**Background**

We supply motors and amplifiers to a large builder of packaging machines, who reopens our prices every year. His feeders and cutters start and stop all day and are washed down. They need a 2 kW AC servo motor that runs from the 400 V amplifier we already sell. We expect to build 12,000 a year.

**Goals**

- 6.37 N·m continuously at 3000 rpm, 19.1 N·m at peak, and 6000 rpm at most.
- Rotor inertia of no more than 5 kg·cm², as the motor spends its day accelerating.
- Mass of no more than 7.5 kg.
- Bearing life of 20,000 h at 3000 rpm with 323 N across and 284 N along the shaft, applied at its tip.
- Absolute position to 22 bits a turn. Whole turns must still be counted with the supply off.
- Works cost of no more than 220 euros. Bearings and shaft seal in standard sizes, so that we can ask for new quotes each year.

**Constraints**

- Mounting: 90 mm square flange, pilot 80 h7 and 5 mm high, and four M6 screws on a 100 mm circle, driven from behind the flange.
- Shaft: plain, 16 h6 over 30 mm, with its tip 40 mm from the flange face.
- Room: 260 mm behind the flange face for the motor itself. The power connection, with its straight plug, stays within 105 mm above the axis. Its cable leaves sideways, leaning away from the machine.
- Amplifier: 17 A at peak, able to weaken the field. It gives the encoder 5 V and a battery supply.
- Existing cables: a four-pin threaded power connector of shell size 18, and a ten-pin encoder connector.
- Surroundings: air up to 40 °C without forced cooling. IP67 with plugs fitted, except at the shaft passage, where gearbox oil splashes.

# The design

**What the motor must carry**

6.37 N·m at 314 rad/s is 2 kW. At the front bearing, 323 N at the tip becomes 323 × (179 + 47.5) / 179 = 409 N. The rear bearing sees 86 N. Peak torque is three times rated, so it sets the magnetic design. Continuous torque sets the heat.

**A rotor between two limits**

1. **The rotor is 45 mm across, in a 141 mm stator core.** Torque goes with diameter squared times length, and inertia with diameter to the fourth times length. A 55 mm rotor for the same torque has 1.49 times the inertia, about 6.7 kg·cm². A 40 mm rotor needs a 178 mm core and makes the motor 273 mm long behind the flange. Both miss the brief. At 45 mm, peak torque is a shear of 19,100 / (2π × 22.5² × 141) = 0.043 MPa on the rotor's surface.

2. **Twelve teeth with one coil each face ten poles.** The coil ends stand 8.5 mm past the core. Overlapping coils with ends of about 25 mm would add 33 mm and pass the length limit. Top speed gives 500 Hz, hence 0.35 mm electrical steel.

**Getting 24 turns into a narrow slot**

3. **Each tooth is stamped and wound by itself.** Neighbouring coils end up 0.8 mm apart and the enamelled wire is 1.27 mm thick, so no winding needle could pass in a closed ring. On a single tooth the wire lies in layers of 9, 8 and 7 turns. The first layer takes 11.43 mm of an 11.5 mm window. Grade 2 wire may reach 1.30 mm, so it must be bought at 1.277 mm or less. The wound teeth close to a ring through V joints and are laser-welded from outside.

4. **One etched ring joins the coils.** It is FR4 with heavy copper on inner layers, and replaces hand-made joints between 24 wire ends. Its outer edge clears the rear bracket by 2.4 mm, its inner edge the bearing hub by 1.8 mm. The copper isn't in the model yet; its distance from earthed metal must be worked out.

5. **Torque against current.** The four coils of a phase have 96 turns and give about 1.19 N·m/A with hot magnets. That is 20.2 N·m at 17 A before the iron saturates, and an estimated 19.3 N·m after. Rated duty takes about 5.6 A, iron and seal losses included, or 3 × 5.6² × 0.65 Ω = 61 W in the copper.

**Holding forty magnets at 6000 rpm**

6. **The magnets sit on four sintered iron cores.** Separately stamped teeth leave no disc from the bore to use for rotor sheets. A laminated rotor would need its own strip and die, so the cost limit decides for pressed powder. Keys carry the torque: 4.8 N·m a core is about 420 N on 38 mm² of key flank, or 11 MPa.

7. **A 0.25 mm stainless sleeve covers the magnets.** At 6000 rpm they press on it with about 0.18 MPa, a hoop stress of 0.18 × 22.25 / 0.25 = 16 MPa. The running gap outside it is 0.6 mm. Brass rings close the ends and give metal to drill for balance.

**Shaft, bearings and oil**

8. **The front bearing is fixed and the rear one slides.** A 6204 takes the thrust both ways, between a shaft collar and a circlip. The 6202 behind moves against a 60 N wave washer, so the housing can grow with heat. For the 6204, with load and preload in the same direction, P = 0.56 × 409 + 1.71 × 344 = 817 N. With a 13.5 kN rating that gives about 25,000 h.

9. **The C45 shaft has its highest nominal stress at the 16 mm step.** Bending is 323 × 30 / 402 = 24 MPa and peak torque adds 24 MPa of shear: 48 MPa combined. Doubled for the notch effect of the 0.5 mm fillet it is 96 MPa (circlip groove: 31 × 3 = 93 MPa), and C45 stands about 200 MPa reversed. The 20 mm seal land is hardened. A 20 × 35 × 7 seal sits in its own carrier, which unscrews from the front.

**A light housing that lets a key through**

10. **The frame is an aluminium extrusion.** In grey iron it would weigh 1.9 kg instead of 0.7 and bring the motor to 8.0 kg. A die-cast frame with 1° of draft would taper by 2.8 mm a side over its 161.5 mm. Flutes along the corners let a key reach the M6 screws. The stator is bonded in, which also carries its heat out.

11. **Die-cast brackets locate in the frame's bore.** Four M4 screws hold each. In front their heads sink into notches beside the M6 holes, 1.2 mm under the flange face.

**Power and position leave at the rear**

12. **The power receptacle lies on its side in a hood on the rear bracket.** Standing upright, its mouth would be at least 80 mm above the axis, which leaves at most 25 mm for plug and cable. Lying, its centre is 75 mm up and the hood ends at 94.5 mm. It faces sideways, turned 30° to the rear.

13. **The encoder reads a glass disc on the shaft's rear end.** The optical chip stands 1.6 mm from the disc. Frame length and shaft shoulders are held to 0.1 mm each way, since they set this gap and the bearing preload. Bracket and encoder base lengths count too and still need limits. Magnetic latches, still to be drawn, will count turns on the battery.

14. **Leads.** Three 1.25 mm² leads rise from the ring through an insulating bush. The earth lead ends under an M4 screw in bare metal. Six thin wires join board and encoder receptacle.

**Making, at 12,000 a year**

- Brackets, seal carrier, hood, encoder base and cover: A380 die castings, machined at seats, seal faces and threads. Raw edges would cut the hands that mount or clean the motor, so all exposed ones are brushed to a radius of about 0.3 mm after machining and before paint. The model doesn't show this rounding.
- Frame: 6063-T6 extrusion, sawn, bored and tapped, with one section all along.
- Teeth: stamped and interlocked in the die.
- Slot liners: PET film, die-cut and folded hot. End insulators: moulded PPS-GF40.
- Rotor cores: pressed and sintered, 36 mm high.
- Shaft: turned, keyway milled, hardened, ground. Balance rings and encoder hub: turned.
- Sleeve: drawn tube, honed.
- Labels and hood gasket: die-cut.
- Connection ring and encoder board: etched FR4.
- Bought: magnets, wire, bearings, seal, O-rings, receptacles, code disc, chips and screws.

**Assembly and service**

1. Insulate and wind the teeth, close them round a mandrel and weld.
2. Solder on the connection ring and leads, test, varnish, and bond the stator into the frame.
3. Build and balance the rotor. Add rear bearing, front bracket with its bearing, and circlip.
4. Guide the rotor in from the front against the magnets' pull, and screw on the bracket.
5. Fit wave washer and rear bracket, then seal and carrier.
6. Connect earth, fit the hood, and solder the receptacle outside it on leads 30 mm longer than their path.
7. Fit encoder base, disc and board, plug in the harness, close the cover and store the offset to the poles.

The seal is changed from the front. The encoder is reached by four cover screws, and its offset is stored again afterwards.

**Check against the brief**

- Continuous torque in 40 °C air: to be tested.
- Peak torque: to be tested. The estimate of 19.3 N·m leaves 1%. If it falls short, the core must grow; inertia and mass leave room for about 15 mm.
- 6000 rpm: to be tested. With hot magnets the motor induces about 431 V there, so the amplifier weakens the field from about 5000 rpm.
- Inertia: met by calculation, about 4.5 kg·cm² (cores 1.9, magnets 1.5, the rest 1.1).
- Mass: met, 6.8 kg (stator iron 2.2, copper 0.9, frame 0.7, rotor 2.0, the rest 1.0).
- Length: met, 235.5 mm. Power connection: met, the hood ends 94.5 mm above the axis, with 30 mm of radius for the plug, which needs about 17. Cable direction: met.
- Flange, pilot and shaft: met. The 41 mm hub round the seal stands 4.5 mm past the pilot and ends before the 16 mm shaft begins; the builder must confirm room for it. Connectors: shell size and pin counts met, pin order to be compared with the existing cables.
- Shaft loads and bearing life: met by calculation for fatigue, 96 MPa and 25,000 h. The life of the grease in the hot motor is to be tested.
- 22-bit position and turn count: to be tested.
- IP67 and oil: to be tested. O-rings are squeezed by 23%. Jets aren't part of IP67, so the builder must say how he washes.
- Standard bearings and seal: met.
- Works cost: not costed; it must be summed from quotes before release. Die castings, the extruded frame, sintered cores and the etched ring serve it. Brushing the edges of six castings adds a step.

Weak spots:

- Plain PET liners stand 130 °C. The expected 120 °C winding is a guess until its heat is worked out and tested. Insulation class F needs film faced with aramid paper.
- The weld runs close to finished insulation, so first samples must be cut open.
- Only screws locate the hood and power receptacle.
- Some walls beside screw heads are thin, and must be thickened if cast samples leak.

design.py (build123d, millimetres) builds the pieces and their assembly, and ends with product, the parts list, where each made piece names the folder of its shop programs. Its other words: bodies: what moves as one, the first standing still; joins: how the copies of a body hold; joints: a tree, each at 0 in the pose drawn; cables: drawn only; order: each copy with the way it comes from, and how far; show: about six seconds of the product at work; stands: false if it is held, hung or bolted down; mounted: what a wall, door or bench holds; carries: the load of its use; yearly: how many are made in a year; spec: the ratings, loads, sizes and flows of such a product; drives: what moves each axis; tolerances: datums, sizes and fits that matter, by piece. Part 1 of 2:

FILE: design.py
"""AC servo motor, 2 kW, 400 V class, 90 mm flange, with oil seal and absolute encoder.

Pieces on the shaft's line are built with z along the shaft, toward its tip, and y up.
A name that ends in _AT is a station on that line, measured from the flange face.
"""
import math

from build123d import *


# Mounting face (bolt circle and pilot of IEC 60072 flange FF100) and shaft end
FLANGE, FLANGE_CORNERS, FLANGE_T = 90, 118, 7.5
MOUNT_PCD, MOUNT_HOLE = 100, 6.6
PILOT_D, PILOT_H = 80, 5  # h7
SHAFT_D, TIP_AT, STEP_AT = 16, 40, 10  # h6
AXIS_HEIGHT = FLANGE / 2

# Stations of the housing
FRAME_AT, REAR_AT, ENCODER_AT, COVER_AT, END_AT = -10, -171.5, -197.5, -202, -235.5
LENGTH_BAND = 0.1  # each way, on the frame's length and the shaft's shoulders: they set the encoder's gap and the bearings' preload

# Die castings
STOCK = 0.5  # on machined faces
DRAFT, CORE_DRAFT, POCKET_DRAFT = 1, 2, 5
EDGE = 0.4  # lead-in of bores and spigots
SPIGOT_PLAY, COVER_PLAY = 0.04, 0.2
CORE_PIN, CORE_PCD = 5, 94  # they core the thick corners

# Tapped holes: size -> pitch, clearance hole
THREADS = {2.5: (0.45, 2.9), 3: (0.5, 3.4), 4: (0.7, 4.5)}
RUN_OUT = 3  # pitches drilled past the thread
POINT = 140  # of the drills

# O-rings
CORD, GROOVE_W, GROOVE_H = 1.5, 2, 1.15
ENCODER_RING = 74  # inner edge of its groove

# Frame
FRAME_L = FRAME_AT - REAR_AT
BORE = 82
FLUTE_WALL, FLUTE_R, FLUTE_FILLET, FLUTE_EDGE = 27.5, 44.5, 5, 1  # the heads of the M6 mounting screws clear the floor by 0.5
SIDE_GROOVE_Y, SIDE_GROOVE_W, SIDE_GROOVE_H = 17.75, 5, 2.5
TOP_GROOVES, TOP_GROOVE_W, TOP_GROOVE_H = (9.5, 14.25, 19), 2.4, 1.6
PROFILE_R = 0.5
TIE_PCD, FRONT_TIE_ANGLE, REAR_TIE_ANGLE, TIE_DEPTH = 95, 30, 60, 12.5
TIE_NOTCH_R = 4.8
SPIGOT_H, SPIGOT_BORE = 2.5, 78.6

# Bearings 6204 and 6202: bore, outside, width, inner ring, corner of the bore
FRONT_BEARING, FRONT_BEARING_AT = (20, 47, 14, 28.6, 1), -0.5
REAR_BEARING, REAR_BEARING_AT = (15, 35, 11, 21.4, 0.6), -181
WAVE_OD, WAVE_ID, WAVE_T, WAVE_H = 34.6, 29, 0.4, 1.7  # free height 3.8, 60 N
CLIP_T, CLIP_LUG, CLIP_B, CLIP_HOLE, CLIP_GAP = 1.2, 4, 2.6, 2, 3.6  # DIN 471
CLIP_GROOVE_D, CLIP_GROOVE_W = 19, 1.3

# Front bracket
EAR_WALL, EAR_FILLET = 33, 3
FRONT_NOTCH_AT = -6
FRONT_WEB_AT, FRONT_RIB_AT, FRONT_RIB_T = -4.5, -11.5, 2.5
FRONT_HUB_D, FRONT_HUB_AT, FRONT_HUB_BORE = 55, -16.5, 41
BOSS_D = 7  # round an M3 thread

# Seal carrier and oil seal
CARRIER_D, CARRIER_T, CARRIER_HUB_D, CARRIER_H = 66, 5.5, 41, 10
CARRIER_PCD, CARRIER_NOTCH_R, CARRIER_FLOOR = 58.5, 3.4, 2
POCKET_IN, POCKET_OUT, POCKET_R, THIN_RIB, WIDE_RIB = 22, 30.3, 1.5, 2.5, 11
CARRIER_NIP, CARRIER_RELIEF, CARRIER_BORE = 0.2, 0.4, 30  # the screws clamp the bearing's outer ring, which may be 0.12 narrow
CARRIER_TAP = 7
SEAL_OD, SEAL_W, SEAL_AT = 35, 7, 2  # DIN 3760

# Rear bracket
REAR_L = REAR_AT - ENCODER_AT
REAR_FLAT = 28.5  # half the width of a side, between the cut corners
REAR_FLUTE_L, REAR_FLUTE_R, REAR_NOTCH_L = 10.5, 46, 6.5
REAR_WALL, REAR_HUB_D, REAR_HUB_AT, REAR_PILOT = 4, 43, -180, 28
REAR_RIB_T, REAR_RIB_H = 2.5, 2
RELIEF_D, RELIEF_FROM, RELIEF_TO = 79.8, -7.5, -15  # it keeps the wall clear of the connection ring's live pads
REAR_CORE_PLACES, REAR_CORE_DEPTH = ((92, 31.5), (92, 47.5), (91, 120), (87.5, 136.5)), 14  # circle, angle
SMALL_CORES = ((35.7, 43), (39.8, 36.6), (40.5, 15), (-40.5, 15), (-40.5, -15), (40.5, -15), (-15, -40.5), (15, -40.5), (-16.5, 40))
PAD_FROM, PAD_TO, PAD_TOP, PAD_ROOF = -13.5, 44, 48, 38
HOOD_SCREWS = [(x, z) for x in (-10.3, 41) for z in (-3.7, -22.3)]  # on the pad: across, along
HOOD_TAP = 5.6
LEAD_HOLE, LEAD_HOLE_D, LEAD_HOLE_DEPTH = (10.6, -15.3), 11.7, 15
BUSH_ID, BUSH_OD, BUSH_L, BUSH_FLANGE, BUSH_FLANGE_T = 8.4, 10.2, 5, 13, 1
WELLS, WELL_DEPTH = (((6, -13), (24, 19)), ((32, -6.3), (9, 5.6))), 5.5  # place, size
EARTH_HOLE, EARTH_TAP, EARTH_PIN = (30.5, -14), 7.5, 3.2

# Connector housing: x across, y along the receptacle, z up from the gasket
HOOD_ANGLE, HOOD_AT, HOOD_SIDE = 30, -179.7, 2.2  # the middle of its back lies at this station and offset
HOOD_W, HOOD_DEPTH, HOOD_H, HOOD_CREASE, HOOD_LEAN = 38, 37.5, 46, 18.5, 7
HOOD_R, HOOD_FOOT, HOOD_WALL = 3.5, 4, 3
SOCKET_Z, SOCKET_TAP = 26.5, 6.6
GASKET_T, GASKET_GAP = 0.6, 0.5  # free, squeezed

# Power receptacle, MIL-DTL-5015 shell 18, insert 18-10, thread 1 1/8-18 UNEF
POWER_FLANGE, POWER_FLANGE_T, POWER_HOLES, POWER_CORNER = 35, 3, 27, 4
POWER_D, POWER_L, POWER_BORE, POWER_BACK_D, POWER_BACK_L = 28.6, 16, 24, 25, 8
POWER_PINS, POWER_PIN_D, POWER_CUP_D, POWER_CUP_L = 8, 2.4, 3.6, 5
POWER_LETTERS = "CBAD"  # of the pins, corner by corner: on the mating face A to D run clockwise from the key

# Encoder housing
BASE_T = ENCODER_AT - COVER_AT
COVER_L = COVER_AT - END_AT
ENCODER_SIZE, ENCODER_FLAT = 89.4, 28.3
COVER_FLANGE_T, COVER_D, COVER_END_R, COVER_WALL = 5, 80, 2, 2.5
COVER_SCREW, COVER_NOTCH_R, COVER_NOTCH_FLOOR = (37.3, 31.6), 3.6, 2
COVER_TAP = 6.5
BASE_SCREW_X, BASE_BORE = 29, 11
POST_PCD, POST_TAP = 52, 7.5
SIGNAL_AT, SIGNAL_PAD, SIGNAL_HOLE_DEPTH = -222.5, 42, 8
SIGNAL_FLANGE, SIGNAL_FLANGE_T, SIGNAL_HOLES = (25, 21), 1.5, (19, 16)
SIGNAL_D, SIGNAL_L, SIGNAL_BORE, SIGNAL_BACK_D, SIGNAL_BACK_L, SIGNAL_TAP = 14, 8, 11.5, 12, 7, 4.8
SIGNAL_PITCH, SIGNAL_ROWS = 2.4, (3, 4, 3)  # pins 1 to 10, from the key and from the right of the mating face

# Encoder
STUB_D, STUB_END_AT, STUB_TAP, STUB_MOUTH = 10, -208, 8, 5.5
HUB_D, HUB_GRIP, HUB_FLANGE_D, HUB_FLANGE_T, HUB_NOSE_H = 16, 5, 26, 2, 1.2
DISC_D, DISC_BORE, DISC_T, TRACK_D = 32, 12, 1, 26
COUNT_MAGNET = (12, 8, 3)  # outside, bore, height: it counts whole turns
SENSOR, SENSOR_H = 5, 0.9
BOARD_AT, BOARD_T, BOARD_D, BOARD_BORE, BOARD_HOLE = -213.5, 1.6, 62, 14, 3.2
HEADER_XY, HEADER, PLUG = (-8, -17), (7.6, 15.9, 5.5), (6.9, 13.8, 4)  # JST PH, six ways

# Stator: twelve separate teeth, each wound on a spindle, then closed to a ring and welded
SHEET, STACK, STATOR_AT = 0.35, 141, -27.5
TEETH, STATOR_BORE, STATOR_D = 12, 46.2, BORE - 0.1  # bonded into the frame
TOOTH_W, TOOTH_TIP, TOOTH_ROOT, SLOT_MOUTH = 6.5, 24.2, 36.2, 2.5  # tip and root: from the axis
PEG_Y, PEG_HOLE, PEG_D, PEG_L = 37.7, 2, 1.85, 2
WELD_NOTCH_D, WELD_NOTCH_H = 3, 0.2  # over each joint of the yoke: the seam stays under the outside diameter
TONGUE_ANGLE = 12  # the flanks of the V in each joint: flatter than half a tooth's pitch, so that the last tooth goes in radially too
LINER_T, LINER_R, LINER_TIP, LINER_ROOT = 0.25, 0.25, 6.2, 9.2  # both legs reach past the coil, and keep it off the earthed iron
LINER_LAP = 1.5  # past each end of the core, between the wire and the iron's edge
LINER_L = STACK + 2 * LINER_LAP
BARE_WIRE, ENAMEL = 1.2, 0.035  # magnet wire, bought enamelled: IEC 60317-13, grade 2, class 200
WIRE = BARE_WIRE + 2 * ENAMEL
FIRST_LAYER, FIRST_ROW, LAYERS = 4.15, 35.3, (9, 8, 7)  # where the first turn lies, and the turns of each layer
COIL_GAP, COIL_R = 0.8, 0.5  # to the next coil; the corners of its section
CHEEK_H, CHEEK_T, INNER_CHEEK_T, INNER_CHEEK_W, OUTER_CHEEK_W, CHEEK_GAP = 9, 1.2, 1, 10, 16, 0.05
REST_W, REST_T, REST_H, INSULATOR_FOOT = 5, 1.8, 13, 1
RING_OD, RING_ID, RING_T, RING_HOLE, TAIL = 75, 47, 1.6, 1.5, 1  # connection ring; TAIL: wire past it
TERMINAL_R, TERMINAL_ANGLES, TERMINAL_HOLE = 26.2, (31.4, 61.4, 91.4), 1.8

# Rotor: ten poles, four rows of magnets on keyed cores
ROTOR_L, ROTOR_AT = 144, -25
ROTOR_D, SLEEVE_T, SLEEVE_GAP, CORE_D = 45, 0.25, 0.1, 38.4
BALANCE_BORE, BALANCE_FIT, CORE_PLAY = 24, 0.045, 0.1  # on one seat: the balance rings grip, the cores slide
CORE_SEAT = BALANCE_BORE + BALANCE_FIT
POLES, MAGNET_ROWS, MAGNET_ARC, GLUE_LINE = 10, 4, 30.5, 0.05
ROW_L = ROTOR_L / MAGNET_ROWS
MAGNET_L = ROW_L - 0.2  # the balance rings bear on the cores only
POLE_RIB_W, POLE_RIB_H = 1.6, 0.8
KEY_W, KEY_H, KEY_PLAY, KEYWAY_PLAY = 4, 1.5, 0.2, 0.3
BALANCE_T, SLEEVE_LAP = 6, 3
COLLAR_D, REAR_SHOULDER_D, SHOULDER_R, BEARING_FIT = 26, 19, 0.5, 0.01
SEAL_LEAD_D, SEAL_LEAD_L = 17.7, 2
CENTRE_D, CENTRE_MOUTH, CENTRE_DEPTH = 2, 4.2, 5

# Labels, blank
LABEL_T, LABEL, LABEL_AT, LABEL_R = 0.2, (27, 26), -91.5, 1.2
WARNING_SIDE = 18

# Screw heads: diameter, height, socket; captive spring washers: diameter, thickness
CAP_HEADS = {3: (5.5, 3, 2.5), 4: (7, 4, 3)}
WASHERS = {3: (5.5, 0.7), 4: (7, 0.8)}
PAN_D, PAN_H = 5, 2.1
LUG_T, LUG_D, LUG_L, LUG_BARREL = 0.8, 8, 11, 3.4

BOTTOM = (Align.CENTER, Align.CENTER, Align.MIN)
TOP = (Align.CENTER, Align.CENTER, Align.MAX)


def slope(degrees):
    return math.tan(math.radians(degrees))


def polar(radius, degrees):
    return radius * math.cos(math.radians(degrees)), radius * math.sin(math.radians(degrees))


def circle_of(pcd, count, first):
    return [polar(pcd / 2, first + 360 / count * k) for k in range(count)]


def turned_by(point, degrees):
    return polar(math.hypot(*point), math.degrees(math.atan2(point[1], point[0])) + degrees)


def corners_of(width, height):
    return [(x * width / 2, y * height / 2) for x, y in ((1, 1), (-1, 1), (-1, -1), (1, -1))]


MOUNT_HOLES = circle_of(MOUNT_PCD, 4, 45)
FRONT_CORES = circle_of(CORE_PCD, 4, REAR_TIE_ANGLE - 1)
REAR_CORES = [p for circle, angle in REAR_CORE_PLACES for p in circle_of(circle, 2, angle)]
FRONT_TIES = circle_of(TIE_PCD, 4, FRONT_TIE_ANGLE)
REAR_TIES = circle_of(TIE_PCD, 4, REAR_TIE_ANGLE)
CARRIER_SCREWS = circle_of(CARRIER_PCD, 4, 45)
COVER_SCREWS = corners_of(2 * COVER_SCREW[0], 2 * COVER_SCREW[1])
BASE_SCREWS = [(BASE_SCREW_X, 0), (-BASE_SCREW_X, 0)]
POSTS = circle_of(POST_PCD, 3, 90)
TERMINALS = [polar(TERMINAL_R, a) for a in TERMINAL_ANGLES]
TOOTH_ANGLES = [360 / TEETH * k for k in range(TEETH)]
SIGNAL_PINS = [(SIGNAL_PITCH * ((count - 1) / 2 - k), SIGNAL_PITCH * (1 - row)) for row, count in enumerate(SIGNAL_ROWS) for k in range(count)]


def half_section(points, radii=None):
    """The section (radius, z) of something round; radii: {index of a corner: its radius}."""
    with BuildSketch(Plane.XZ) as section:
        Polygon(*points, align=None)
        for k, radius in (radii or {}).items():
            fillet(section.vertices().sort_by_distance((*points[k], 0))[0], radius)
    return section.sketch


def tapped(size, depth):
    """A blind tapped hole that goes down from z = 0."""
    core, bottom = (size - THREADS[size][0]) / 2, depth + RUN_OUT * THREADS[size][0]
    with BuildPart() as hole:
        revolve(half_section([(0, 1), (size / 2, 1), (size / 2, -depth), (core, -depth), (core, -bottom), (0, -bottom - core / slope(POINT / 2))]), Axis.Z)
    return hole.part


def core_pin(mouth, depth):
    """A cast hole that goes down from z = 0."""
    with BuildPart() as hole:
        Cone(mouth / 2 - depth * slope(CORE_DRAFT + 1), mouth / 2, depth, align=TOP)
    return hole.part


def ring_groove(inner, z, into):
    """The section of an O-ring's groove in a face at z; into: the way that it is sunk."""
    return half_section([(inner / 2, z), (inner / 2 + GROOVE_W, z), (inner / 2 + GROOVE_W, z + into * GROOVE_H), (inner / 2, z + into * GROOVE_H)])


def flutes(wall, radius, blend):
    """The four corner flutes, through which a key reaches the mounting screws."""
    with BuildSketch() as one:
        with Locations((wall, wall)):
            Rectangle(FLANGE / 3, FLANGE / 3, align=(Align.MIN, Align.MIN))
        Circle(radius, mode=Mode.SUBTRACT)
        fillet([v for v in one.vertices() if math.hypot(v.X, v.Y) < radius + 2], blend)
    with BuildSketch() as four:
        with PolarLocations(0, 4):
            add(one.sketch)
    return four.sketch


def octagon(size, flat):
    with BuildSketch() as outline:
        Rectangle(size, size)
        chamfer(outline.vertices(), size / 2 - flat)
    return outline.sketch


def notches(centres, radius, outward):
    """Round-ended notches for screw heads, each open toward outward(centre)."""
    with BuildSketch() as sketch:
        for centre in centres:
            with Locations(Location(centre, outward(centre))), Locations((radius, 0)):
                SlotCenterToCenter(2 * radius, 2 * radius)
    return sketch.sketch


def to_side(point):
    return round(math.degrees(math.atan2(point[1], point[0])) / 90) * 90


def to_corner(point):
    return math.degrees(math.atan2(point[1], point[0])) // 90 * 90 + 45


# ---------------------------------------------------------------- housing


def frame_profile(bore):
    with BuildSketch() as profile:
        Rectangle(FLANGE, FLANGE)
        add(flutes(FLUTE_WALL, FLUTE_R, FLUTE_FILLET), mode=Mode.SUBTRACT)
        fillet([v for v in profile.vertices() if max(abs(v.X), abs(v.Y)) > FLANGE / 2 - 0.01], FLUTE_EDGE)
        with Locations(corners_of(FLANGE, 2 * SIDE_GROOVE_Y)):
            Rectangle(2 * SIDE_GROOVE_H, SIDE_GROOVE_W, mode=Mode.SUBTRACT)
        with Locations([p for x in TOP_GROOVES for p in corners_of(2 * x, FLANGE)]):
            Rectangle(TOP_GROOVE_W, 2 * TOP_GROOVE_H, mode=Mode.SUBTRACT)
        fillet([v for v in profile.vertices() if min(abs(v.X), abs(v.Y)) < FLUTE_WALL - 2 * FLUTE_EDGE], PROFILE_R)
        Circle(bore / 2, mode=Mode.SUBTRACT)
    return profile.sketch


def make_frame():
    with BuildPart() as frame:
        extrude(frame_profile(BORE), amount=-FRAME_L)
        chamfer([e for e in frame.edges().filter_by(GeomType.CIRCLE) if abs(e.radius - BORE / 2) < 0.01], EDGE)
        with Locations(FRONT_TIES):
            add(tapped(4, TIE_DEPTH), mode=Mode.SUBTRACT)
        with Locations([Location((x, y, -FRAME_L), (180, 0, 0)) for x, y in REAR_TIES]):
            add(tapped(4, TIE_DEPTH), mode=Mode.SUBTRACT)
    return frame.part


def front_bracket_casting():
    seat, hub, rim = FRONT_BEARING[1] / 2 - STOCK, FRONT_HUB_D / 2, SPIGOT_BORE / 2
    floor, shoulder, tip = FRONT_BEARING_AT - CARRIER_NIP + STOCK, FRONT_BEARING_AT - FRONT_BEARING[2] + STOCK, FRAME_AT - SPIGOT_H - STOCK
    with BuildPart() as casting:
        with BuildSketch(Plane.XY.offset(-FLANGE_T)):
            Rectangle(FLANGE, FLANGE)
            Circle(FLANGE_CORNERS / 2, mode=Mode.INTERSECT)
        extrude(amount=FLANGE_T + STOCK, taper=DRAFT)
        with BuildSketch(Plane.XY.offset(-FLANGE_T)):
            Rectangle(FLANGE, FLANGE)
            with PolarLocations(0, 4), Locations((EAR_WALL, EAR_WALL)):
                RectangleRounded(FLANGE / 3, FLANGE / 3, EAR_FILLET, align=(Align.MIN, Align.MIN), mode=Mode.SUBTRACT)
            with Locations(MOUNT_HOLES):  # room for the heads of the mounting screws
                Circle(MOUNT_PCD / 2 - FLUTE_R, mode=Mode.SUBTRACT)
        extrude(amount=FRAME_AT + FLANGE_T - STOCK)
        revolve(half_section([(0, 0), (PILOT_D / 2 + STOCK + 0.15, 0), (PILOT_D / 2 + STOCK, PILOT_H), (0, PILOT_H)]), Axis.Z)
        revolve(half_section([(0, FRAME_AT), (BORE / 2 + STOCK + 0.1, FRAME_AT), (BORE / 2 + STOCK, tip), (0, tip)]), Axis.Z)
        # hollow behind the web, with hub, ribs and screw bosses
        revolve(half_section([(hub + 0.5, FRONT_WEB_AT), (rim - 0.5, FRONT_WEB_AT), (rim, tip), (hub + 0.17, tip)], {0: 1, 1: 1}), Axis.Z, mode=Mode.SUBTRACT)
        revolve(half_section([(0, tip), (hub + 0.17, tip), (hub + 0.1, FRONT_HUB_AT + 2), (hub - 2, FRONT_HUB_AT), (0, FRONT_HUB_AT)]), Axis.Z)
        with BuildSketch(Plane.XY.offset(FRONT_WEB_AT)):
            with PolarLocations((hub + rim) / 2, 8):
                Rectangle(rim - hub + 2, FRONT_RIB_T + 0.7)
        extrude(amount=FRONT_RIB_AT - FRONT_WEB_AT, taper=CORE_DRAFT + 1)
        with Locations([(x, y, FRONT_RIB_AT) for x, y in CARRIER_SCREWS]):
            Cone(BOSS_D / 2, BOSS_D / 2 + 0.4, FRONT_WEB_AT - FRONT_RIB_AT, align=BOTTOM)
        revolve(half_section([(0, PILOT_H), (CARRIER_D / 2 - STOCK, PILOT_H), (CARRIER_D / 2 - STOCK - 0.3, floor), (seat, floor), (seat - 0.5, shoulder),
                              (FRONT_HUB_BORE / 2, shoulder), (FRONT_HUB_BORE / 2 - 0.1, FRONT_HUB_AT), (0, FRONT_HUB_AT)]), Axis.Z, mode=Mode.SUBTRACT)
        with BuildSketch(Plane.XY.offset(FRONT_NOTCH_AT)):
            add(notches(FRONT_TIES, TIE_NOTCH_R - 0.3, to_side))
        extrude(amount=STOCK - FRONT_NOTCH_AT, taper=-CORE_DRAFT - 1, mode=Mode.SUBTRACT)
        with Locations([(x, y, STOCK) for x, y in MOUNT_HOLES]):
            add(core_pin(MOUNT_HOLE - STOCK, FLANGE_T + STOCK), mode=Mode.SUBTRACT)
        with Locations([Location((x, y, FRAME_AT - STOCK), (180, 0, 0)) for x, y in FRONT_CORES]):  # under the frame's end
            add(core_pin(CORE_PIN, FLANGE_T + STOCK), mode=Mode.SUBTRACT)
    return casting.part


def spigot_cut(face, way):
    """What the lathe takes off a bracket round the spigot that enters the frame; way: the way that the spigot points."""
    r, tip = (BORE - SPIGOT_PLAY) / 2, face + way * SPIGOT_H
    return half_section([(FLANGE, face), (r, face), (r, tip - way * EDGE), (r - EDGE, tip), (SPIGOT_BORE / 2 - 1, tip), (SPIGOT_BORE / 2 - 1, tip + way), (FLANGE, tip + way)])


def make_front_bracket():
    floor, seat, shoulder = FRONT_BEARING_AT - CARRIER_NIP, FRONT_BEARING[1] / 2, FRONT_BEARING_AT - FRONT_BEARING[2]
    gland = FRONT_BEARING_AT - GROOVE_H  # the O-ring lies round the bearing's outer ring
    with BuildPart() as bracket:
        add(front_bracket_casting())
        revolve(half_section([(FLANGE, 0), (PILOT_D / 2, 0), (PILOT_D / 2, PILOT_H - EDGE), (PILOT_D / 2 - EDGE, PILOT_H), (FLANGE, PILOT_H)]), Axis.Z, mode=Mode.SUBTRACT)
        revolve(half_section([(0, PILOT_H), (CARRIER_D / 2 + EDGE, PILOT_H), (CARRIER_D / 2, PILOT_H - EDGE), (CARRIER_D / 2, floor), (seat + GROOVE_W, floor), (seat + GROOVE_W, gland),
                              (seat + EDGE, gland), (seat, gland - EDGE), (seat, shoulder), (0, shoulder)]), Axis.Z, mode=Mode.SUBTRACT)
        revolve(spigot_cut(FRAME_AT, -1), Axis.Z, mode=Mode.SUBTRACT)
        revolve(ring_groove(BORE - SPIGOT_PLAY, FRAME_AT, 1), Axis.Z, mode=Mode.SUBTRACT)
        with Locations(MOUNT_HOLES):
            Hole(MOUNT_HOLE / 2)
        with Locations(FRONT_TIES):
            Hole(THREADS[4][1] / 2)
        with Locations([(x, y, floor) for x, y in CARRIER_SCREWS]):
            add(tapped(3, CARRIER_TAP), mode=Mode.SUBTRACT)
    return bracket.part


def seal_carrier_casting():
    rim, hub, seal = CARRIER_D / 2 + STOCK, CARRIER_HUB_D / 2, SEAL_OD / 2 - STOCK
    seat = SEAL_AT - FRONT_BEARING_AT + STOCK
    with BuildSketch() as pockets:
        Circle(POCKET_OUT)
        Circle(POCKET_IN, mode=Mode.SUBTRACT)
        with PolarLocations(0, 2, 0, 180):
            Rectangle(CARRIER_D, THIN_RIB, mode=Mode.SUBTRACT)
            Rectangle(CARRIER_D, WIDE_RIB, rotation=45, mode=Mode.SUBTRACT)
        fillet(pockets.vertices(), POCKET_R)
    with BuildPart() as casting:
        revolve(half_section([(CARRIER_BORE / 2, -STOCK), (rim + 0.2, -STOCK), (rim, CARRIER_T), (hub + 0.2, CARRIER_T), (hub, CARRIER_H + STOCK), (seal, CARRIER_H + STOCK),
                              (seal - 0.4, seat), (CARRIER_BORE / 2 + 0.2, seat)], {3: POCKET_IN - hub - 0.4}), Axis.Z)
        with BuildSketch(Plane.XY.offset(CARRIER_T)):
            add(pockets.sketch)
        extrude(amount=CARRIER_FLOOR - CARRIER_T, taper=2 * POCKET_DRAFT, mode=Mode.SUBTRACT)
        with BuildSketch(Plane.XY.offset(CARRIER_FLOOR)):
            add(notches(CARRIER_SCREWS, CARRIER_NOTCH_R - 0.3, to_corner))
        extrude(amount=CARRIER_T - CARRIER_FLOOR, taper=-POCKET_DRAFT, mode=Mode.SUBTRACT)
    return casting.part


def make_seal_carrier():
    rim, seal, seat, land = (CARRIER_D - SPIGOT_PLAY) / 2, SEAL_OD / 2, SEAL_AT - FRONT_BEARING_AT, FRONT_HUB_BORE / 2
    with BuildPart() as carrier:
        add(seal_carrier_casting())
        revolve(half_section([(0, -1), (rim + 2, -1), (rim + 2, CARRIER_T), (rim, CARRIER_T), (rim, EDGE), (rim - EDGE, 0), (land, 0), (land - CARRIER_RELIEF, CARRIER_RELIEF), (0, CARRIER_RELIEF)]),
                Axis.Z, mode=Mode.SUBTRACT)
        revolve(half_section([(0, seat), (seal, seat), (seal, CARRIER_H - 2 * EDGE), (seal + EDGE, CARRIER_H), (rim, CARRIER_H), (rim, CARRIER_H + 1), (0, CARRIER_H + 1)]), Axis.Z, mode=Mode.SUBTRACT)
        with Locations(CARRIER_SCREWS):
            Hole(THREADS[3][1] / 2)
    return carrier.part


REAR_SEAT_END = REAR_BEARING_AT - REAR_BEARING[2] - WAVE_H - REAR_AT


def on_pad(across, along):
    return Location((across, PAD_TOP, along), (-90, 0, 0))


def pad_cores():
    """The wells in the pad, the earth screw's hole and the way for the leads, as a slide forms them."""
    with BuildPart() as core:
        for centre, size in WELLS:
            with BuildSketch(Plane(on_pad(*centre)).offset(2 * STOCK)):
                RectangleRounded(*size, 2)
            extrude(amount=-WELL_DEPTH - 2 * STOCK, taper=POCKET_DRAFT)
        with Locations(on_pad(*EARTH_HOLE)), Locations((0, 0, 2 * STOCK)):
            add(core_pin(EARTH_PIN, EARTH_TAP + 2 * STOCK))
        with Locations(on_pad(*LEAD_HOLE)), Locations((0, 0, 2 * STOCK)):
            add(core_pin(LEAD_HOLE_D, LEAD_HOLE_DEPTH + 2))
    return core.part


def rear_bracket_casting():
    floor, hub_end, rim, hub = REAR_WALL - REAR_L, REAR_HUB_AT - REAR_AT, SPIGOT_BORE / 2, REAR_HUB_D / 2
    tip, seat, pilot = SPIGOT_H + STOCK, REAR_BEARING[1] / 2 - STOCK, REAR_PILOT / 2 - STOCK
    with BuildPart() as casting:
        with BuildSketch(Plane.XY.offset(-REAR_FLUTE_L)) as outline:
            add(octagon(FLANGE, REAR_FLAT))
            with Locations((PAD_FROM, 0)):
                Rectangle(PAD_TO - PAD_FROM, PAD_TOP + STOCK, align=(Align.MIN, Align.MIN))
        extrude(amount=REAR_FLUTE_L + STOCK, taper=DRAFT)
        extrude(outline.sketch, amount=REAR_FLUTE_L - REAR_L - STOCK, taper=DRAFT)
        with BuildSketch(Plane.XY.offset(-REAR_FLUTE_L)):
            add(flutes(FLUTE_WALL + 0.7, REAR_FLUTE_R + 0.4, FLUTE_FILLET))
            with Locations((0, PAD_ROOF)):
                Rectangle(2 * FLANGE, FLANGE, align=(Align.MIN, Align.MIN), mode=Mode.SUBTRACT)
        extrude(amount=REAR_FLUTE_L + STOCK, taper=-CORE_DRAFT, mode=Mode.SUBTRACT)
        with BuildSketch(Plane.XY.offset(REAR_NOTCH_L - REAR_L)):
            add(notches([p for p in REAR_TIES if min(p) < 0], TIE_NOTCH_R - 0.3, to_side))
            with Locations(REAR_TIES[0]):  # under the pad
                Circle(TIE_NOTCH_R - 0.3)
        extrude(amount=-REAR_NOTCH_L - STOCK, taper=-CORE_DRAFT - 1, mode=Mode.SUBTRACT)
        # spigot, room for the coil ends, bearing hub and ribs
        revolve(half_section([(0, 0), (BORE / 2 + STOCK + 0.1, 0), (BORE / 2 + STOCK, tip), (0, tip)]), Axis.Z)
        revolve(half_section([(0, tip), (rim, tip), (rim - 0.9, floor), (hub + 0.6, floor), (hub, hub_end + STOCK), (seat, hub_end + STOCK), (seat - 0.5, REAR_SEAT_END + STOCK),
                              (pilot, REAR_SEAT_END + STOCK), (pilot - 0.3, -REAR_L - STOCK), (0, -REAR_L - STOCK)], {2: 1, 3: 1}), Axis.Z, mode=Mode.SUBTRACT)
        with BuildSketch(Plane.XY.offset(floor)):
            with PolarLocations((hub + rim) / 2, 4, 45):
                Rectangle(rim - hub + 2, REAR_RIB_T)
            with Locations(BASE_SCREWS):
                Rectangle(rim - hub + 4, BOSS_D)
        extrude(amount=REAR_RIB_H, taper=POCKET_DRAFT)
        # cored corners and screw holes
        with Locations([Location((x, y, -REAR_L - STOCK), (180, 0, 0)) for x, y in REAR_CORES]):
            add(core_pin(CORE_PIN + 0.5, REAR_CORE_DEPTH), mode=Mode.SUBTRACT)
        with Locations([Location((x, y, -REAR_L - STOCK), (180, 0, 0)) for x, y in SMALL_CORES]):
            add(core_pin(CORE_PIN - 0.5, REAR_CORE_DEPTH), mode=Mode.SUBTRACT)
        with Locations([(x, y, STOCK) for x, y in circle_of(CORE_PCD, 4, FRONT_TIE_ANGLE + 1)]):
            add(core_pin(CORE_PIN, FLANGE_T + STOCK), mode=Mode.SUBTRACT)
        add(pad_cores(), mode=Mode.SUBTRACT)
        with Locations([(x, y, STOCK) for x, y in REAR_TIES]):
            add(core_pin(THREADS[4][1] - STOCK, REAR_FLUTE_L + STOCK), mode=Mode.SUBTRACT)
        with Locations([Location((x, y, REAR_NOTCH_L - REAR_L), (180, 0, 0)) for x, y in REAR_TIES]):
            add(core_pin(THREADS[4][1] - STOCK, REAR_L - REAR_NOTCH_L - REAR_FLUTE_L), mode=Mode.SUBTRACT)
    return casting.part


def make_rear_bracket():
    seat, hub_end, pilot = REAR_BEARING[1] / 2, REAR_HUB_AT - REAR_AT, REAR_PILOT / 2
    with BuildPart() as bracket:
        add(rear_bracket_casting())
        revolve(spigot_cut(0, 1), Axis.Z, mode=Mode.SUBTRACT)
        revolve(half_section([(0, 0), (REAR_HUB_D / 2 + 1, 0), (REAR_HUB_D / 2 + 1, hub_end), (seat + EDGE, hub_end), (seat, hub_end - EDGE), (seat, REAR_SEAT_END), (pilot, REAR_SEAT_END),
                              (pilot, -REAR_L), (FLANGE, -REAR_L), (FLANGE, -REAR_L - 1), (0, -REAR_L - 1)]), Axis.Z, mode=Mode.SUBTRACT)
        revolve(ring_groove(BORE - SPIGOT_PLAY, 0, -1), Axis.Z, mode=Mode.SUBTRACT)
        revolve(half_section([(RING_OD / 2, RELIEF_FROM), (RELIEF_D / 2, RELIEF_FROM), (RELIEF_D / 2, RELIEF_TO), (RING_OD / 2, RELIEF_TO)]), Axis.Z, mode=Mode.SUBTRACT)
        with Locations(on_pad(0, 0)):
            Box(2 * FLANGE, 2 * FLANGE, 2, align=BOTTOM, mode=Mode.SUBTRACT)
        with Locations(REAR_TIES):
            Hole(THREADS[4][1] / 2)
        with Locations(BASE_SCREWS):
            Hole(3 / 2)  # M3
        with Locations([Location((x, y, -REAR_L), (180, 0, 0)) for x, y in COVER_SCREWS]):
            add(tapped(3, COVER_TAP), mode=Mode.SUBTRACT)
        with Locations([on_pad(*p) for p in HOOD_SCREWS]):
            add(tapped(3, HOOD_TAP), mode=Mode.SUBTRACT)
        with Locations(on_pad(*EARTH_HOLE)):
            add(tapped(4, EARTH_TAP), mode=Mode.SUBTRACT)
    return bracket.part


def under_hood(across, along):
    """Where a point of the pad lies under the connector housing."""
    return turned_by((REAR_AT + along - HOOD_AT, across - HOOD_SIDE), -HOOD_ANGLE)


HOOD_HOLES = [under_hood(*p) for p in HOOD_SCREWS]
FOOT_PLACE = Location(under_hood((PAD_FROM + PAD_TO) / 2, -REAR_L / 2), -HOOD_ANGLE)
FOOT = (REAR_L, PAD_TO - PAD_FROM - 0.4)
SOCKET_PLANE = Plane((0, HOOD_DEPTH, SOCKET_Z), x_dir=(1, 0, 0), z_dir=(0, 1, 0))


def hood_passage(short=0):
    """The way for the leads, up through gasket and foot."""
    with BuildSketch() as passage:
        with Locations((0, HOOD_WALL + 1)):
            Rectangle(HOOD_W - 2 * HOOD_WALL - 2, HOOD_DEPTH - 2 * HOOD_WALL - 1 - short, align=(Align.CENTER, Align.MIN))
        with Locations(FOOT_PLACE):
            Rectangle(FOOT[0] - 2 * HOOD_WALL - 0.4, FOOT[1], mode=Mode.INTERSECT)
        fillet(passage.vertices(), HOOD_WALL / 2)
    return passage.sketch


def hood_chamber():
    """The room behind the receptacle, which a slide forms."""
    inside, lean = HOOD_W - 2 * HOOD_WALL - 2, slope(DRAFT)
    with BuildPart() as chamber:
        with BuildSketch(SOCKET_PLANE.offset(STOCK + 0.2)) as mouth:
            Rectangle(inside, inside)
            with Locations(corners_of(POWER_HOLES + 2, POWER_HOLES + 2)):
                RectangleRounded(BOSS_D + 2, BOSS_D + 2, BOSS_D / 2, mode=Mode.SUBTRACT)
            fillet([v for v in mouth.vertices() if max(abs(v.X), abs(v.Y)) > inside / 2 - 0.01], 1)
        extrude(amount=-HOOD_DEPTH, taper=1.5)
        with BuildSketch(Plane.YZ):
            Polygon((-1, 0), (HOOD_WALL, 0), (HOOD_WALL + HOOD_CREASE * lean, HOOD_CREASE - 0.4), (HOOD_LEAN + HOOD_WALL, HOOD_H), (-1, HOOD_H), align=None)
        extrude(amount=HOOD_W, both=True, mode=Mode.SUBTRACT)
    return chamber.part


def hood_pocket():
    """It cores the corner that overhangs the encoder."""
    with BuildSketch() as pocket:
        with Locations((0, HOOD_DEPTH / 2)):
            Rectangle(HOOD_W - 2 * HOOD_WALL, HOOD_DEPTH - 2 * HOOD_WALL)
        with Locations(FOOT_PLACE):
            Rectangle(*FOOT, mode=Mode.SUBTRACT)
        fillet(pocket.faces().sort_by(SortBy.AREA)[-1].vertices(), HOOD_WALL / 2)
    return pocket.faces().sort_by(SortBy.AREA)[-1]


def connector_housing_casting():
    lean, face = slope(DRAFT), HOOD_DEPTH + STOCK
    with BuildPart() as casting:
        with BuildSketch(Plane.YZ):
            Polygon((0, -STOCK), (face, -STOCK), (face, HOOD_H), (HOOD_LEAN, HOOD_H), (HOOD_CREASE * lean, HOOD_CREASE), align=None)
        extrude(amount=HOOD_W, both=True)
        with BuildSketch(Plane.XZ):
            Polygon((-HOOD_W / 2, -STOCK), (HOOD_W / 2, -STOCK), (HOOD_W / 2 - HOOD_H * lean, HOOD_H), (HOOD_H * lean - HOOD_W / 2, HOOD_H), align=None)
        extrude(amount=2 * HOOD_DEPTH, both=True, mode=Mode.INTERSECT)
        across = casting.edges().filter_by(Axis.X).sort_by(Axis.Z)
        fillet([e for e in across if abs(e.center().Z - HOOD_CREASE) < 0.1], 3 * HOOD_R)
        fillet([e for e in casting.edges().filter_by(Axis.X) if e.center().Z > HOOD_H - 0.1 and e.center().Y < HOOD_DEPTH / 2], 1.5 * HOOD_R)
        fillet([e for e in casting.edges() if abs(e.center().X) > HOOD_W / 3 and e.center().Y < HOOD_DEPTH and e.center().Z > 0], HOOD_R)
        with BuildSketch(Plane.XY.offset(-STOCK)):
            with Locations(FOOT_PLACE):
                RectangleRounded(*FOOT, 1)
        extrude(amount=HOOD_FOOT + STOCK, taper=CORE_DRAFT)
        add(hood_chamber(), mode=Mode.SUBTRACT)
        with BuildSketch(Plane.XY.offset(-STOCK)):
            add(hood_passage())
        extrude(amount=SOCKET_Z - POWER_HOLES / 2 - BOSS_D / 2, taper=CORE_DRAFT, mode=Mode.SUBTRACT)
        with BuildSketch(Plane.XY.offset(-STOCK)):  # it rises into the chamber behind the receptacle's screws
            add(hood_passage(SOCKET_TAP + 0.5))
        extrude(amount=SOCKET_Z - POWER_HOLES / 2 + BOSS_D / 2 + 2, taper=CORE_DRAFT, mode=Mode.SUBTRACT)
        with BuildSketch(Plane.XY.offset(-STOCK)):
            add(hood_pocket())
        extrude(amount=SOCKET_Z - HOOD_W / 2 + 2, taper=CORE_DRAFT + 1, mode=Mode.SUBTRACT)
    return casting.part


def make_connector_housing():
    with BuildPart() as housing:
        add(connector_housing_casting())
        split(bisect_by=Plane.XY)
        with Locations((0, HOOD_DEPTH, HOOD_FOOT)):
            Box(2 * HOOD_W, 2 * STOCK, HOOD_H, align=(Align.CENTER, Align.MIN, Align.MIN), mode=Mode.SUBTRACT)
        with Locations([(x, y, HOOD_FOOT) for x, y in HOOD_HOLES]):
            Cylinder(THREADS[3][1] / 2, HOOD_FOOT, align=TOP, mode=Mode.SUBTRACT)
        with Locations(SOCKET_PLANE), Locations(corners_of(POWER_HOLES, POWER_HOLES)):
            add(tapped(3, SOCKET_TAP), mode=Mode.SUBTRACT)
    return housing.part


def make_housing_gasket():
    with BuildPart() as gasket:
        with BuildSketch():
            with Locations(FOOT_PLACE):
                RectangleRounded(*FOOT, 1)
            add(hood_passage(), mode=Mode.SUBTRACT)
            with Locations(HOOD_HOLES):
                Circle(THREADS[3][1] / 2, mode=Mode.SUBTRACT)
        extrude(amount=GASKET_T)
    return gasket.part


POST_END = BOARD_AT - ENCODER_AT


def encoder_base_casting():
    back, rim, nose = -BASE_T - STOCK, ENCODER_RING / 2, REAR_PILOT / 2 + STOCK
    with BuildPart() as casting:
        with BuildSketch(Plane.XY.offset(STOCK)):
            add(octagon(ENCODER_SIZE, ENCODER_FLAT))
        extrude(amount=back - STOCK, taper=CORE_DRAFT)
        # spigots, and the posts for the board
        revolve(half_section([(0, 0), (nose + 0.1, 0), (nose, SPIGOT_H), (0, SPIGOT_H)]), Axis.Z)
        revolve(half_section([(0, 0), (rim + STOCK + 0.2, 0), (rim + STOCK, -BASE_T - SPIGOT_H), (0, -BASE_T - SPIGOT_H)]), Axis.Z)
        revolve(half_section([(0, SPIGOT_H), (BASE_BORE / 2, SPIGOT_H), (BASE_BORE / 2 + 0.2, -1), (nose - 4, -1), (nose - 3, -BASE_T), (rim - 2.5, -BASE_T), (rim - 2.2, -BASE_T - SPIGOT_H), (0, -BASE_T - SPIGOT_H)]),
                Axis.Z, mode=Mode.SUBTRACT)
        with Locations([(x, y, POST_END - STOCK) for x, y in POSTS]):
            Cone(BOSS_D / 2 - 0.3, BOSS_D / 2 + 0.3, -BASE_T - POST_END + STOCK, align=BOTTOM)
    return casting.part


def make_encoder_base():
    nose, rim, tip = (REAR_PILOT - SPIGOT_PLAY) / 2, (ENCODER_RING - COVER_PLAY) / 2, -BASE_T - SPIGOT_H
    with BuildPart() as base:
        add(encoder_base_casting())
        revolve(half_section([(FLANGE, 0), (nose, 0), (nose, SPIGOT_H - EDGE), (nose - EDGE, SPIGOT_H), (FLANGE, SPIGOT_H)]), Axis.Z, mode=Mode.SUBTRACT)
        revolve(half_section([(FLANGE, -BASE_T), (rim, -BASE_T), (rim, tip + EDGE), (rim - EDGE, tip), (FLANGE, tip)]), Axis.Z, mode=Mode.SUBTRACT)
        split(bisect_by=Plane.XY.offset(POST_END))
        revolve(ring_groove(2 * rim, 0, -1), Axis.Z, mode=Mode.SUBTRACT)
        revolve(ring_groove(2 * rim, -BASE_T, 1), Axis.Z, mode=Mode.SUBTRACT)
        with Locations(COVER_SCREWS + BASE_SCREWS):
            Hole(THREADS[3][1] / 2)
        with Locations([Location((x, y, POST_END), (180, 0, 0)) for x, y in POSTS]):
            add(tapped(3, POST_TAP), mode=Mode.SUBTRACT)
    return base.part


SIGNAL_PLANE = Plane((0, SIGNAL_PAD, SIGNAL_AT - COVER_AT), x_dir=(1, 0, 0), z_dir=(0, 1, 0))


def signal_core():
    """The hole for the receptacle, as a slide forms it."""
    with BuildPart() as core:
        with Locations(SIGNAL_PLANE.offset(2 * STOCK)):
            add(core_pin(SIGNAL_BACK_D - STOCK, SIGNAL_HOLE_DEPTH))
    return core.part


def encoder_cover_casting():
    root, end, bore = COVER_D / 2, COVER_D / 2 - (COVER_L - COVER_FLANGE_T) * slope(CORE_DRAFT), ENCODER_RING / 2 - STOCK
    pad_l = COVER_AT - SIGNAL_AT + SIGNAL_FLANGE[1] / 2
    with BuildPart() as casting:
        with BuildSketch(Plane.XY.offset(STOCK)):
            add(octagon(ENCODER_SIZE, ENCODER_FLAT))
        extrude(amount=-COVER_FLANGE_T - STOCK, taper=CORE_DRAFT)
        revolve(half_section([(0, -COVER_FLANGE_T), (root, -COVER_FLANGE_T), (end, -COVER_L), (0, -COVER_L)], {2: COVER_END_R}), Axis.Z)
        with BuildSketch(Plane.XY.offset(-COVER_FLANGE_T)):
            Rectangle(SIGNAL_FLANGE[0] + 1, SIGNAL_PAD + STOCK + 0.3, align=(Align.CENTER, Align.MIN))
        extrude(amount=COVER_FLANGE_T - pad_l, taper=DRAFT)
        with BuildSketch(Plane.XY.offset(-COVER_NOTCH_FLOOR)):
            add(notches(COVER_SCREWS, COVER_NOTCH_R - 0.3, to_corner))
        extrude(amount=COVER_NOTCH_FLOOR - COVER_FLANGE_T, taper=-POCKET_DRAFT, mode=Mode.SUBTRACT)
        revolve(half_section([(0, STOCK), (bore, STOCK), (bore - 0.9, COVER_WALL - COVER_L), (0, COVER_WALL - COVER_L)], {2: 1.5}), Axis.Z, mode=Mode.SUBTRACT)
        with Locations([(side * SIGNAL_HOLES[0] / 2, bore - 0.8, COVER_WALL - COVER_L - 1) for side in (1, -1)]):  # ribs behind the receptacle's screws
            Cone(3.2, 2.5, COVER_L - COVER_WALL - 7, align=BOTTOM)
        add(signal_core(), mode=Mode.SUBTRACT)
    return casting.part


def make_encoder_cover():
    bore = ENCODER_RING / 2
    with BuildPart() as cover:
        add(encoder_cover_casting())
        revolve(half_section([(0, 1), (FLANGE, 1), (FLANGE, 0), (bore + EDGE, 0), (bore, -EDGE), (bore, -SPIGOT_H - 1), (0, -SPIGOT_H - 1)]), Axis.Z, mode=Mode.SUBTRACT)
        with Locations(COVER_SCREWS):
            Hole(THREADS[3][1] / 2)
        with Locations(SIGNAL_PLANE):
            Box(FLANGE, SIGNAL_FLANGE[1] + 2, 2, align=BOTTOM, mode=Mode.SUBTRACT)
            Cylinder(SIGNAL_BACK_D / 2 + 0.25, SIGNAL_HOLE_DEPTH, align=TOP, mode=Mode.SUBTRACT)
            with Locations(corners_of(*SIGNAL_HOLES)):
                add(tapped(2.5, SIGNAL_TAP), mode=Mode.SUBTRACT)
    return cover.part


def make_rating_label():
    with BuildPart() as label:
        with BuildSketch():
            RectangleRounded(*LABEL, LABEL_R)
        extrude(amount=LABEL_T)
    return label.part


WARNING_CORNERS = circle_of(2 * WARNING_SIDE / math.sqrt(3), 3, 90)


def make_warning_label():
    with BuildPart() as label:
        with BuildSketch() as triangle:
            Polygon(*WARNING_CORNERS, align=None)
            fillet(triangle.vertices(), LABEL_R)
        extrude(amount=LABEL_T)
    return label.part


# ---------------------------------------------------------------- stator


WELD_NOTCH_R = STATOR_D / 2 - WELD_NOTCH_H + WELD_NOTCH_D / 2


def make_stator_lamination():
    """The interlocked stack of one tooth, along +y, with its share of the yoke: a tongue toward +x and a groove toward -x."""
    half = 180 / TEETH
    tip = (TOOTH_TIP * math.sin(math.radians(half)) - SLOT_MOUTH / 2) / math.cos(math.radians(half))
    inner, outer = TOOTH_ROOT / math.cos(math.radians(half)), STATOR_D / 2 - WELD_NOTCH_H
    flank = [turned_by((-SLOT_MOUTH / 2, STATOR_BORE / 2 - 1), -half), (tip, TOOTH_TIP), (TOOTH_W / 2, TOOTH_TIP), (TOOTH_W / 2, TOOTH_ROOT)]
    joint = [(0, inner), ((outer - inner) / 2 * slope(TONGUE_ANGLE), (inner + outer) / 2), (0, outer), (0, STATOR_D)]
    with BuildPart() as stack:
        with BuildSketch() as tooth:
            Polygon(*flank, *[turned_by(p, -half) for p in joint], *[turned_by(p, half) for p in joint[::-1]], *[(-x, y) for x, y in flank[::-1]], align=None)
            for (x, y), radius in zip(flank[1:], (0.3, LINER_T + LINER_R, LINER_T + LINER_R)):
                fillet([tooth.vertices().sort_by_distance((side * x, y, 0))[0] for side in (1, -1)], radius)
            Circle(STATOR_D / 2, mode=Mode.INTERSECT)
            Circle(STATOR_BORE / 2, mode=Mode.SUBTRACT)
            with Locations((0, PEG_Y)):
                Circle(PEG_HOLE / 2, mode=Mode.SUBTRACT)
            with Locations(polar(WELD_NOTCH_R, 90 - half), polar(WELD_NOTCH_R, 90 + half)):
                Circle(WELD_NOTCH_D / 2, mode=Mode.SUBTRACT)
        extrude(amount=-STACK)
    return stack.part

def make_slot_liner():
    """A channel of film on the +x flank of the tooth along +y; the other flank takes the same, end for end."""
    flank, t = TOOTH_W / 2, LINER_T
    with BuildPart() as liner:
        with BuildSketch() as channel:
            Polygon((LINER_TIP, TOOTH_TIP), (LINER_TIP, TOOTH_TIP + t), (flank + t, TOOTH_TIP + t), (flank + t, TOOTH_ROOT - t), (LINER_ROOT, TOOTH_ROOT - t),
                    (LINER_ROOT, TOOTH_ROOT), (flank, TOOTH_ROOT), (flank, TOOTH_TIP), align=None)
            fillet(channel.vertices().group_by(Axis.X)[1], LINER_R)
            fillet(channel.vertices().group_by(Axis.X)[0], LINER_R + t)
        extrude(amount=LINER_L / 2, both=True)
    return liner.part


COIL_EYE = TOOTH_W / 2 + LINER_T  # half its width, and the radius of its ends
SADDLE_R = TOOTH_W / 2 - CHEEK_GAP  # it stands between the ends of two liners
SADDLE_Z = LINER_LAP + COIL_EYE - SADDLE_R
INNER_CHEEK, OUTER_CHEEK = TOOTH_TIP - CHEEK_GAP, TOOTH_ROOT + CHEEK_GAP  # their faces toward the wire


def saddle(radius, inner, outer):
    with BuildPart() as arch:
        with BuildSketch(Plane.XZ.offset(-inner)):
            SlotCenterToCenter(2 * SADDLE_Z, 2 * radius, rotation=90)
            split(bisect_by=Plane.XZ, keep=Keep.BOTTOM)
        extrude(amount=inner - outer)
    return arch.part


def make_end_insulator():
    """It sits on the end of the tooth along +y: a saddle for the wire between two cheeks, and a rest for the connection ring."""
    with BuildPart() as insulator:
        add(saddle(SADDLE_R, INNER_CHEEK - INNER_CHEEK_T / 2, OUTER_CHEEK + CHEEK_T / 2))
        with BuildSketch():
            with Locations((0, INNER_CHEEK - INNER_CHEEK_T / 2)):
                Rectangle(INNER_CHEEK_W, INNER_CHEEK_T)
        extrude(amount=CHEEK_H, taper=DRAFT / 2 + 0.1)
        with BuildSketch():
            with Locations((0, OUTER_CHEEK + CHEEK_T / 2)):
                Rectangle(OUTER_CHEEK_W, CHEEK_T)
        extrude(amount=CHEEK_H, taper=DRAFT)
        with BuildSketch():
            with Locations((0, OUTER_CHEEK + REST_T / 2)):
                Rectangle(REST_W, REST_T)
        extrude(amount=REST_H, taper=DRAFT)
        with Locations((0, PEG_Y - 0.1)):
            Box(REST_W - 1, PEG_HOLE + 0.4, INSULATOR_FOOT, align=BOTTOM)
        with Locations((0, PEG_Y)):
            Cone(PEG_D / 2 - 0.05, PEG_D / 2, PEG_L, align=TOP)
        add(saddle(SADDLE_R - CHEEK_T, INNER_CHEEK + CHEEK_T / 4, OUTER_CHEEK - CHEEK_T / 4), mode=Mode.SUBTRACT)  # cored from below
    return insulator.part


TAIL_Z = -STACK - REST_H - RING_T - TAIL
LAYER_PITCH = WIRE * math.sin(math.radians(60))  # each layer lies in the grooves of the one under it
LAST_LAYER = FIRST_LAYER + (len(LAYERS) - 1) * LAYER_PITCH
COIL_START, COIL_END = (-FIRST_LAYER, FIRST_ROW), (LAST_LAYER, FIRST_ROW - (LAYERS[-1] - 1) * WIRE)


def make_coil():
    """The room that the turns fill on the tooth along +y, and the wire's two stripped ends."""
    inner, outer, side = TOOTH_TIP + LINER_T, TOOTH_ROOT - LINER_T, LAST_LAYER + WIRE / 2
    with BuildSketch() as section:
        Polygon((COIL_EYE, inner), (side, inner), (side, outer), (COIL_EYE, outer), align=None)
        with Locations(Location((0, 0), -180 / TEETH)), Locations((-COIL_GAP / 2, 0)):  # the next coil's half of the slot
            Rectangle(TOOTH_W, STATOR_D / 2, align=(Align.MIN, Align.MIN), mode=Mode.SUBTRACT)
        fillet(section.vertices(), COIL_R)
    with BuildPart() as coil:
        with BuildSketch(Plane.XY.offset(LINER_LAP)):
            add(section.sketch)
            mirror(about=Plane.YZ)
        extrude(amount=-LINER_L, dir=(0, 0, 1))
        for z, way in ((LINER_LAP, -1), (LINER_LAP - LINER_L, 1)):
            with BuildSketch(Plane.XY.offset(z)):
                add(section.sketch)
            revolve(axis=Axis((0, 0, z), (0, way, 0)), revolution_arc=180)
        with BuildSketch(Plane.XY.offset(TAIL_Z)):
            with Locations(COIL_START, COIL_END):
                Circle(BARE_WIRE / 2)
        extrude(amount=-STACK - TAIL_Z)
    return coil.part


def make_connection_ring():
    with BuildPart() as ring:
        with BuildSketch():
            Circle(RING_OD / 2)
            Circle(RING_ID / 2, mode=Mode.SUBTRACT)
            with Locations([turned_by(p, a) for a in TOOTH_ANGLES for p in (COIL_START, COIL_END)]):
                Circle(RING_HOLE / 2, mode=Mode.SUBTRACT)
            with Locations(TERMINALS):
                Circle(TERMINAL_HOLE / 2, mode=Mode.SUBTRACT)
        extrude(amount=RING_T)
    return ring.part


# ---------------------------------------------------------------- rotor

CORE_FROM, CORE_TO = ROTOR_AT + BALANCE_T, ROTOR_AT - ROTOR_L - BALANCE_T
KEYWAY_FROM, KEYWAY_FLOOR = ROTOR_AT + KEY_W / 2 + 0.5, BALANCE_BORE / 2 - KEY_H - KEYWAY_PLAY
SHAFT_FILLETS = (2, 5, 13)  # the corners of its outline at the step and at the two bearing shoulders


def shaft_outline():
    """(radius, station) from the tip to the encoder's end."""
    end, land, core = SHAFT_D / 2, (FRONT_BEARING[0] + BEARING_FIT) / 2, CORE_SEAT / 2
    rear, stub, shoulder = (REAR_BEARING[0] + BEARING_FIT) / 2, (STUB_D - 0.02) / 2, FRONT_BEARING_AT - FRONT_BEARING[2]
    rear_end = REAR_BEARING_AT - REAR_BEARING[2] - 1
    return [(end - EDGE, TIP_AT), (end, TIP_AT - EDGE), (end, STEP_AT), (SEAL_LEAD_D / 2, STEP_AT), (land, STEP_AT - SEAL_LEAD_L), (land, shoulder), (COLLAR_D / 2, shoulder),
            (COLLAR_D / 2, CORE_FROM), (core, CORE_FROM), (core, CORE_TO - 0.5), (core - EDGE, CORE_TO - 1.5), (REAR_SHOULDER_D / 2, CORE_TO - 1.5), (REAR_SHOULDER_D / 2, REAR_BEARING_AT),
            (rear, REAR_BEARING_AT), (rear, rear_end + 0.8), (rear - EDGE, rear_end), (stub, rear_end), (stub, STUB_END_AT + EDGE), (stub - EDGE, STUB_END_AT)]


def make_shaft():
    cone = (CENTRE_MOUTH - CENTRE_D) / 2 / slope(30)  # centre hole DIN 332 A
    with BuildPart() as shaft:
        revolve(half_section([(0, TIP_AT - CENTRE_DEPTH - CENTRE_D / 2 / slope(POINT / 2)), (CENTRE_D / 2, TIP_AT - CENTRE_DEPTH), (CENTRE_D / 2, TIP_AT - cone), (CENTRE_MOUTH / 2, TIP_AT),
                              *shaft_outline(), (STUB_MOUTH / 2, STUB_END_AT), (0, STUB_END_AT + STUB_MOUTH / 2 / slope(30))], {k + 4: SHOULDER_R for k in SHAFT_FILLETS}), Axis.Z)
        revolve(half_section([(CLIP_GROOVE_D / 2, FRONT_BEARING_AT), (COLLAR_D, FRONT_BEARING_AT), (COLLAR_D, FRONT_BEARING_AT + CLIP_GROOVE_W), (CLIP_GROOVE_D / 2, FRONT_BEARING_AT + CLIP_GROOVE_W)]),
                Axis.Z, mode=Mode.SUBTRACT)
        with BuildSketch(Plane.ZX.offset(KEYWAY_FLOOR)):  # keyway for the cores
            with Locations(((KEYWAY_FROM + CORE_TO - 4) / 2, 0)):
                SlotOverall(KEYWAY_FROM - CORE_TO + 4, KEY_W)
        extrude(amount=KEY_W, mode=Mode.SUBTRACT)
        with Locations(Location((0, 0, STUB_END_AT), (180, 0, 0))):
            add(tapped(4, STUB_TAP), mode=Mode.SUBTRACT)
    return shaft.part


def make_rotor_core():
    with BuildPart() as core:
        with BuildSketch():
            Circle(CORE_D / 2)
            with PolarLocations(CORE_D / 2, POLES):  # ribs that space the magnets
                RectangleRounded(2 * POLE_RIB_H, POLE_RIB_W, 0.3)
            Circle((CORE_SEAT + CORE_PLAY) / 2, mode=Mode.SUBTRACT)
            with Locations((0, BALANCE_BORE / 2)):
                RectangleRounded(KEY_W - KEY_PLAY, 2 * KEY_H, 0.3)
        extrude(amount=ROW_L)
    return core.part


def make_magnet():
    inner, outer = CORE_D / 2 + GLUE_LINE, ROTOR_D / 2 - SLEEVE_T - SLEEVE_GAP
    with BuildPart() as magnet:
        revolve(half_section([(inner, 0), (outer, 0), (outer, MAGNET_L), (inner, MAGNET_L)]), Axis.Z, MAGNET_ARC)
    return magnet.part


SLEEVE_L = ROTOR_L + 2 * SLEEVE_LAP
BALANCE_D = ROTOR_D - 2 * SLEEVE_T - 2 * SLEEVE_GAP


def make_magnet_sleeve():
    with BuildPart() as sleeve:
        Cylinder(ROTOR_D / 2, SLEEVE_L, align=BOTTOM)
        Hole(ROTOR_D / 2 - SLEEVE_T)
    return sleeve.part


def make_balance_ring():
    with BuildPart() as ring:
        Cylinder(BALANCE_D / 2, BALANCE_T, align=BOTTOM)
        Hole(BALANCE_BORE / 2)
        chamfer(ring.edges().filter_by(GeomType.CIRCLE), EDGE)
    return ring.part


# ---------------------------------------------------------------- encoder

HUB_STEP = -HUB_FLANGE_T - HUB_NOSE_H
HUB_END = HUB_STEP - COUNT_MAGNET[2] - 0.2


def hub_nose():
    """(radius, z) from the hub's end: the seats of the magnet and of the disc."""
    magnet, disc = COUNT_MAGNET[1] / 2 - GLUE_LINE, DISC_BORE / 2 - GLUE_LINE
    return [(magnet - 0.3, HUB_END), (magnet, HUB_END + 0.3), (magnet, HUB_STEP), (disc - 0.3, HUB_STEP), (disc, HUB_STEP + 0.3), (disc, -HUB_FLANGE_T)]


def make_encoder_hub():
    with BuildPart() as hub:
        revolve(half_section([(THREADS[4][1] / 2, 0), (STUB_D / 2, 0), (STUB_D / 2, HUB_GRIP - EDGE), (STUB_D / 2 + EDGE, HUB_GRIP), (HUB_D / 2 - EDGE, HUB_GRIP), (HUB_D / 2, HUB_GRIP - EDGE),
                              (HUB_D / 2, 0), (HUB_FLANGE_D / 2, 0), (HUB_FLANGE_D / 2, -HUB_FLANGE_T), *hub_nose()[::-1], (THREADS[4][1] / 2, HUB_END)], {6: SHOULDER_R}), Axis.Z)
    return hub.part


def make_code_disc():
    with BuildPart() as disc:
        Cylinder(DISC_D / 2, DISC_T, align=TOP)
        Hole(DISC_BORE / 2)
    return disc.part


def make_count_magnet():
    with BuildPart() as magnet:
        Cylinder(COUNT_MAGNET[0] / 2, COUNT_MAGNET[2], align=TOP)
        Hole(COUNT_MAGNET[1] / 2)
    return magnet.part


def make_encoder_board():
    with BuildPart() as board:
        with BuildSketch():
            Circle(BOARD_D / 2)
            Circle(BOARD_BORE / 2, mode=Mode.SUBTRACT)
            with Locations(POSTS):
                Circle(BOARD_HOLE / 2, mode=Mode.SUBTRACT)
        extrude(amount=BOARD_T)
    return board.part


def make_optical_sensor():
    with BuildPart() as sensor:
        Box(SENSOR, SENSOR, SENSOR_H, align=BOTTOM)
    return sensor.part
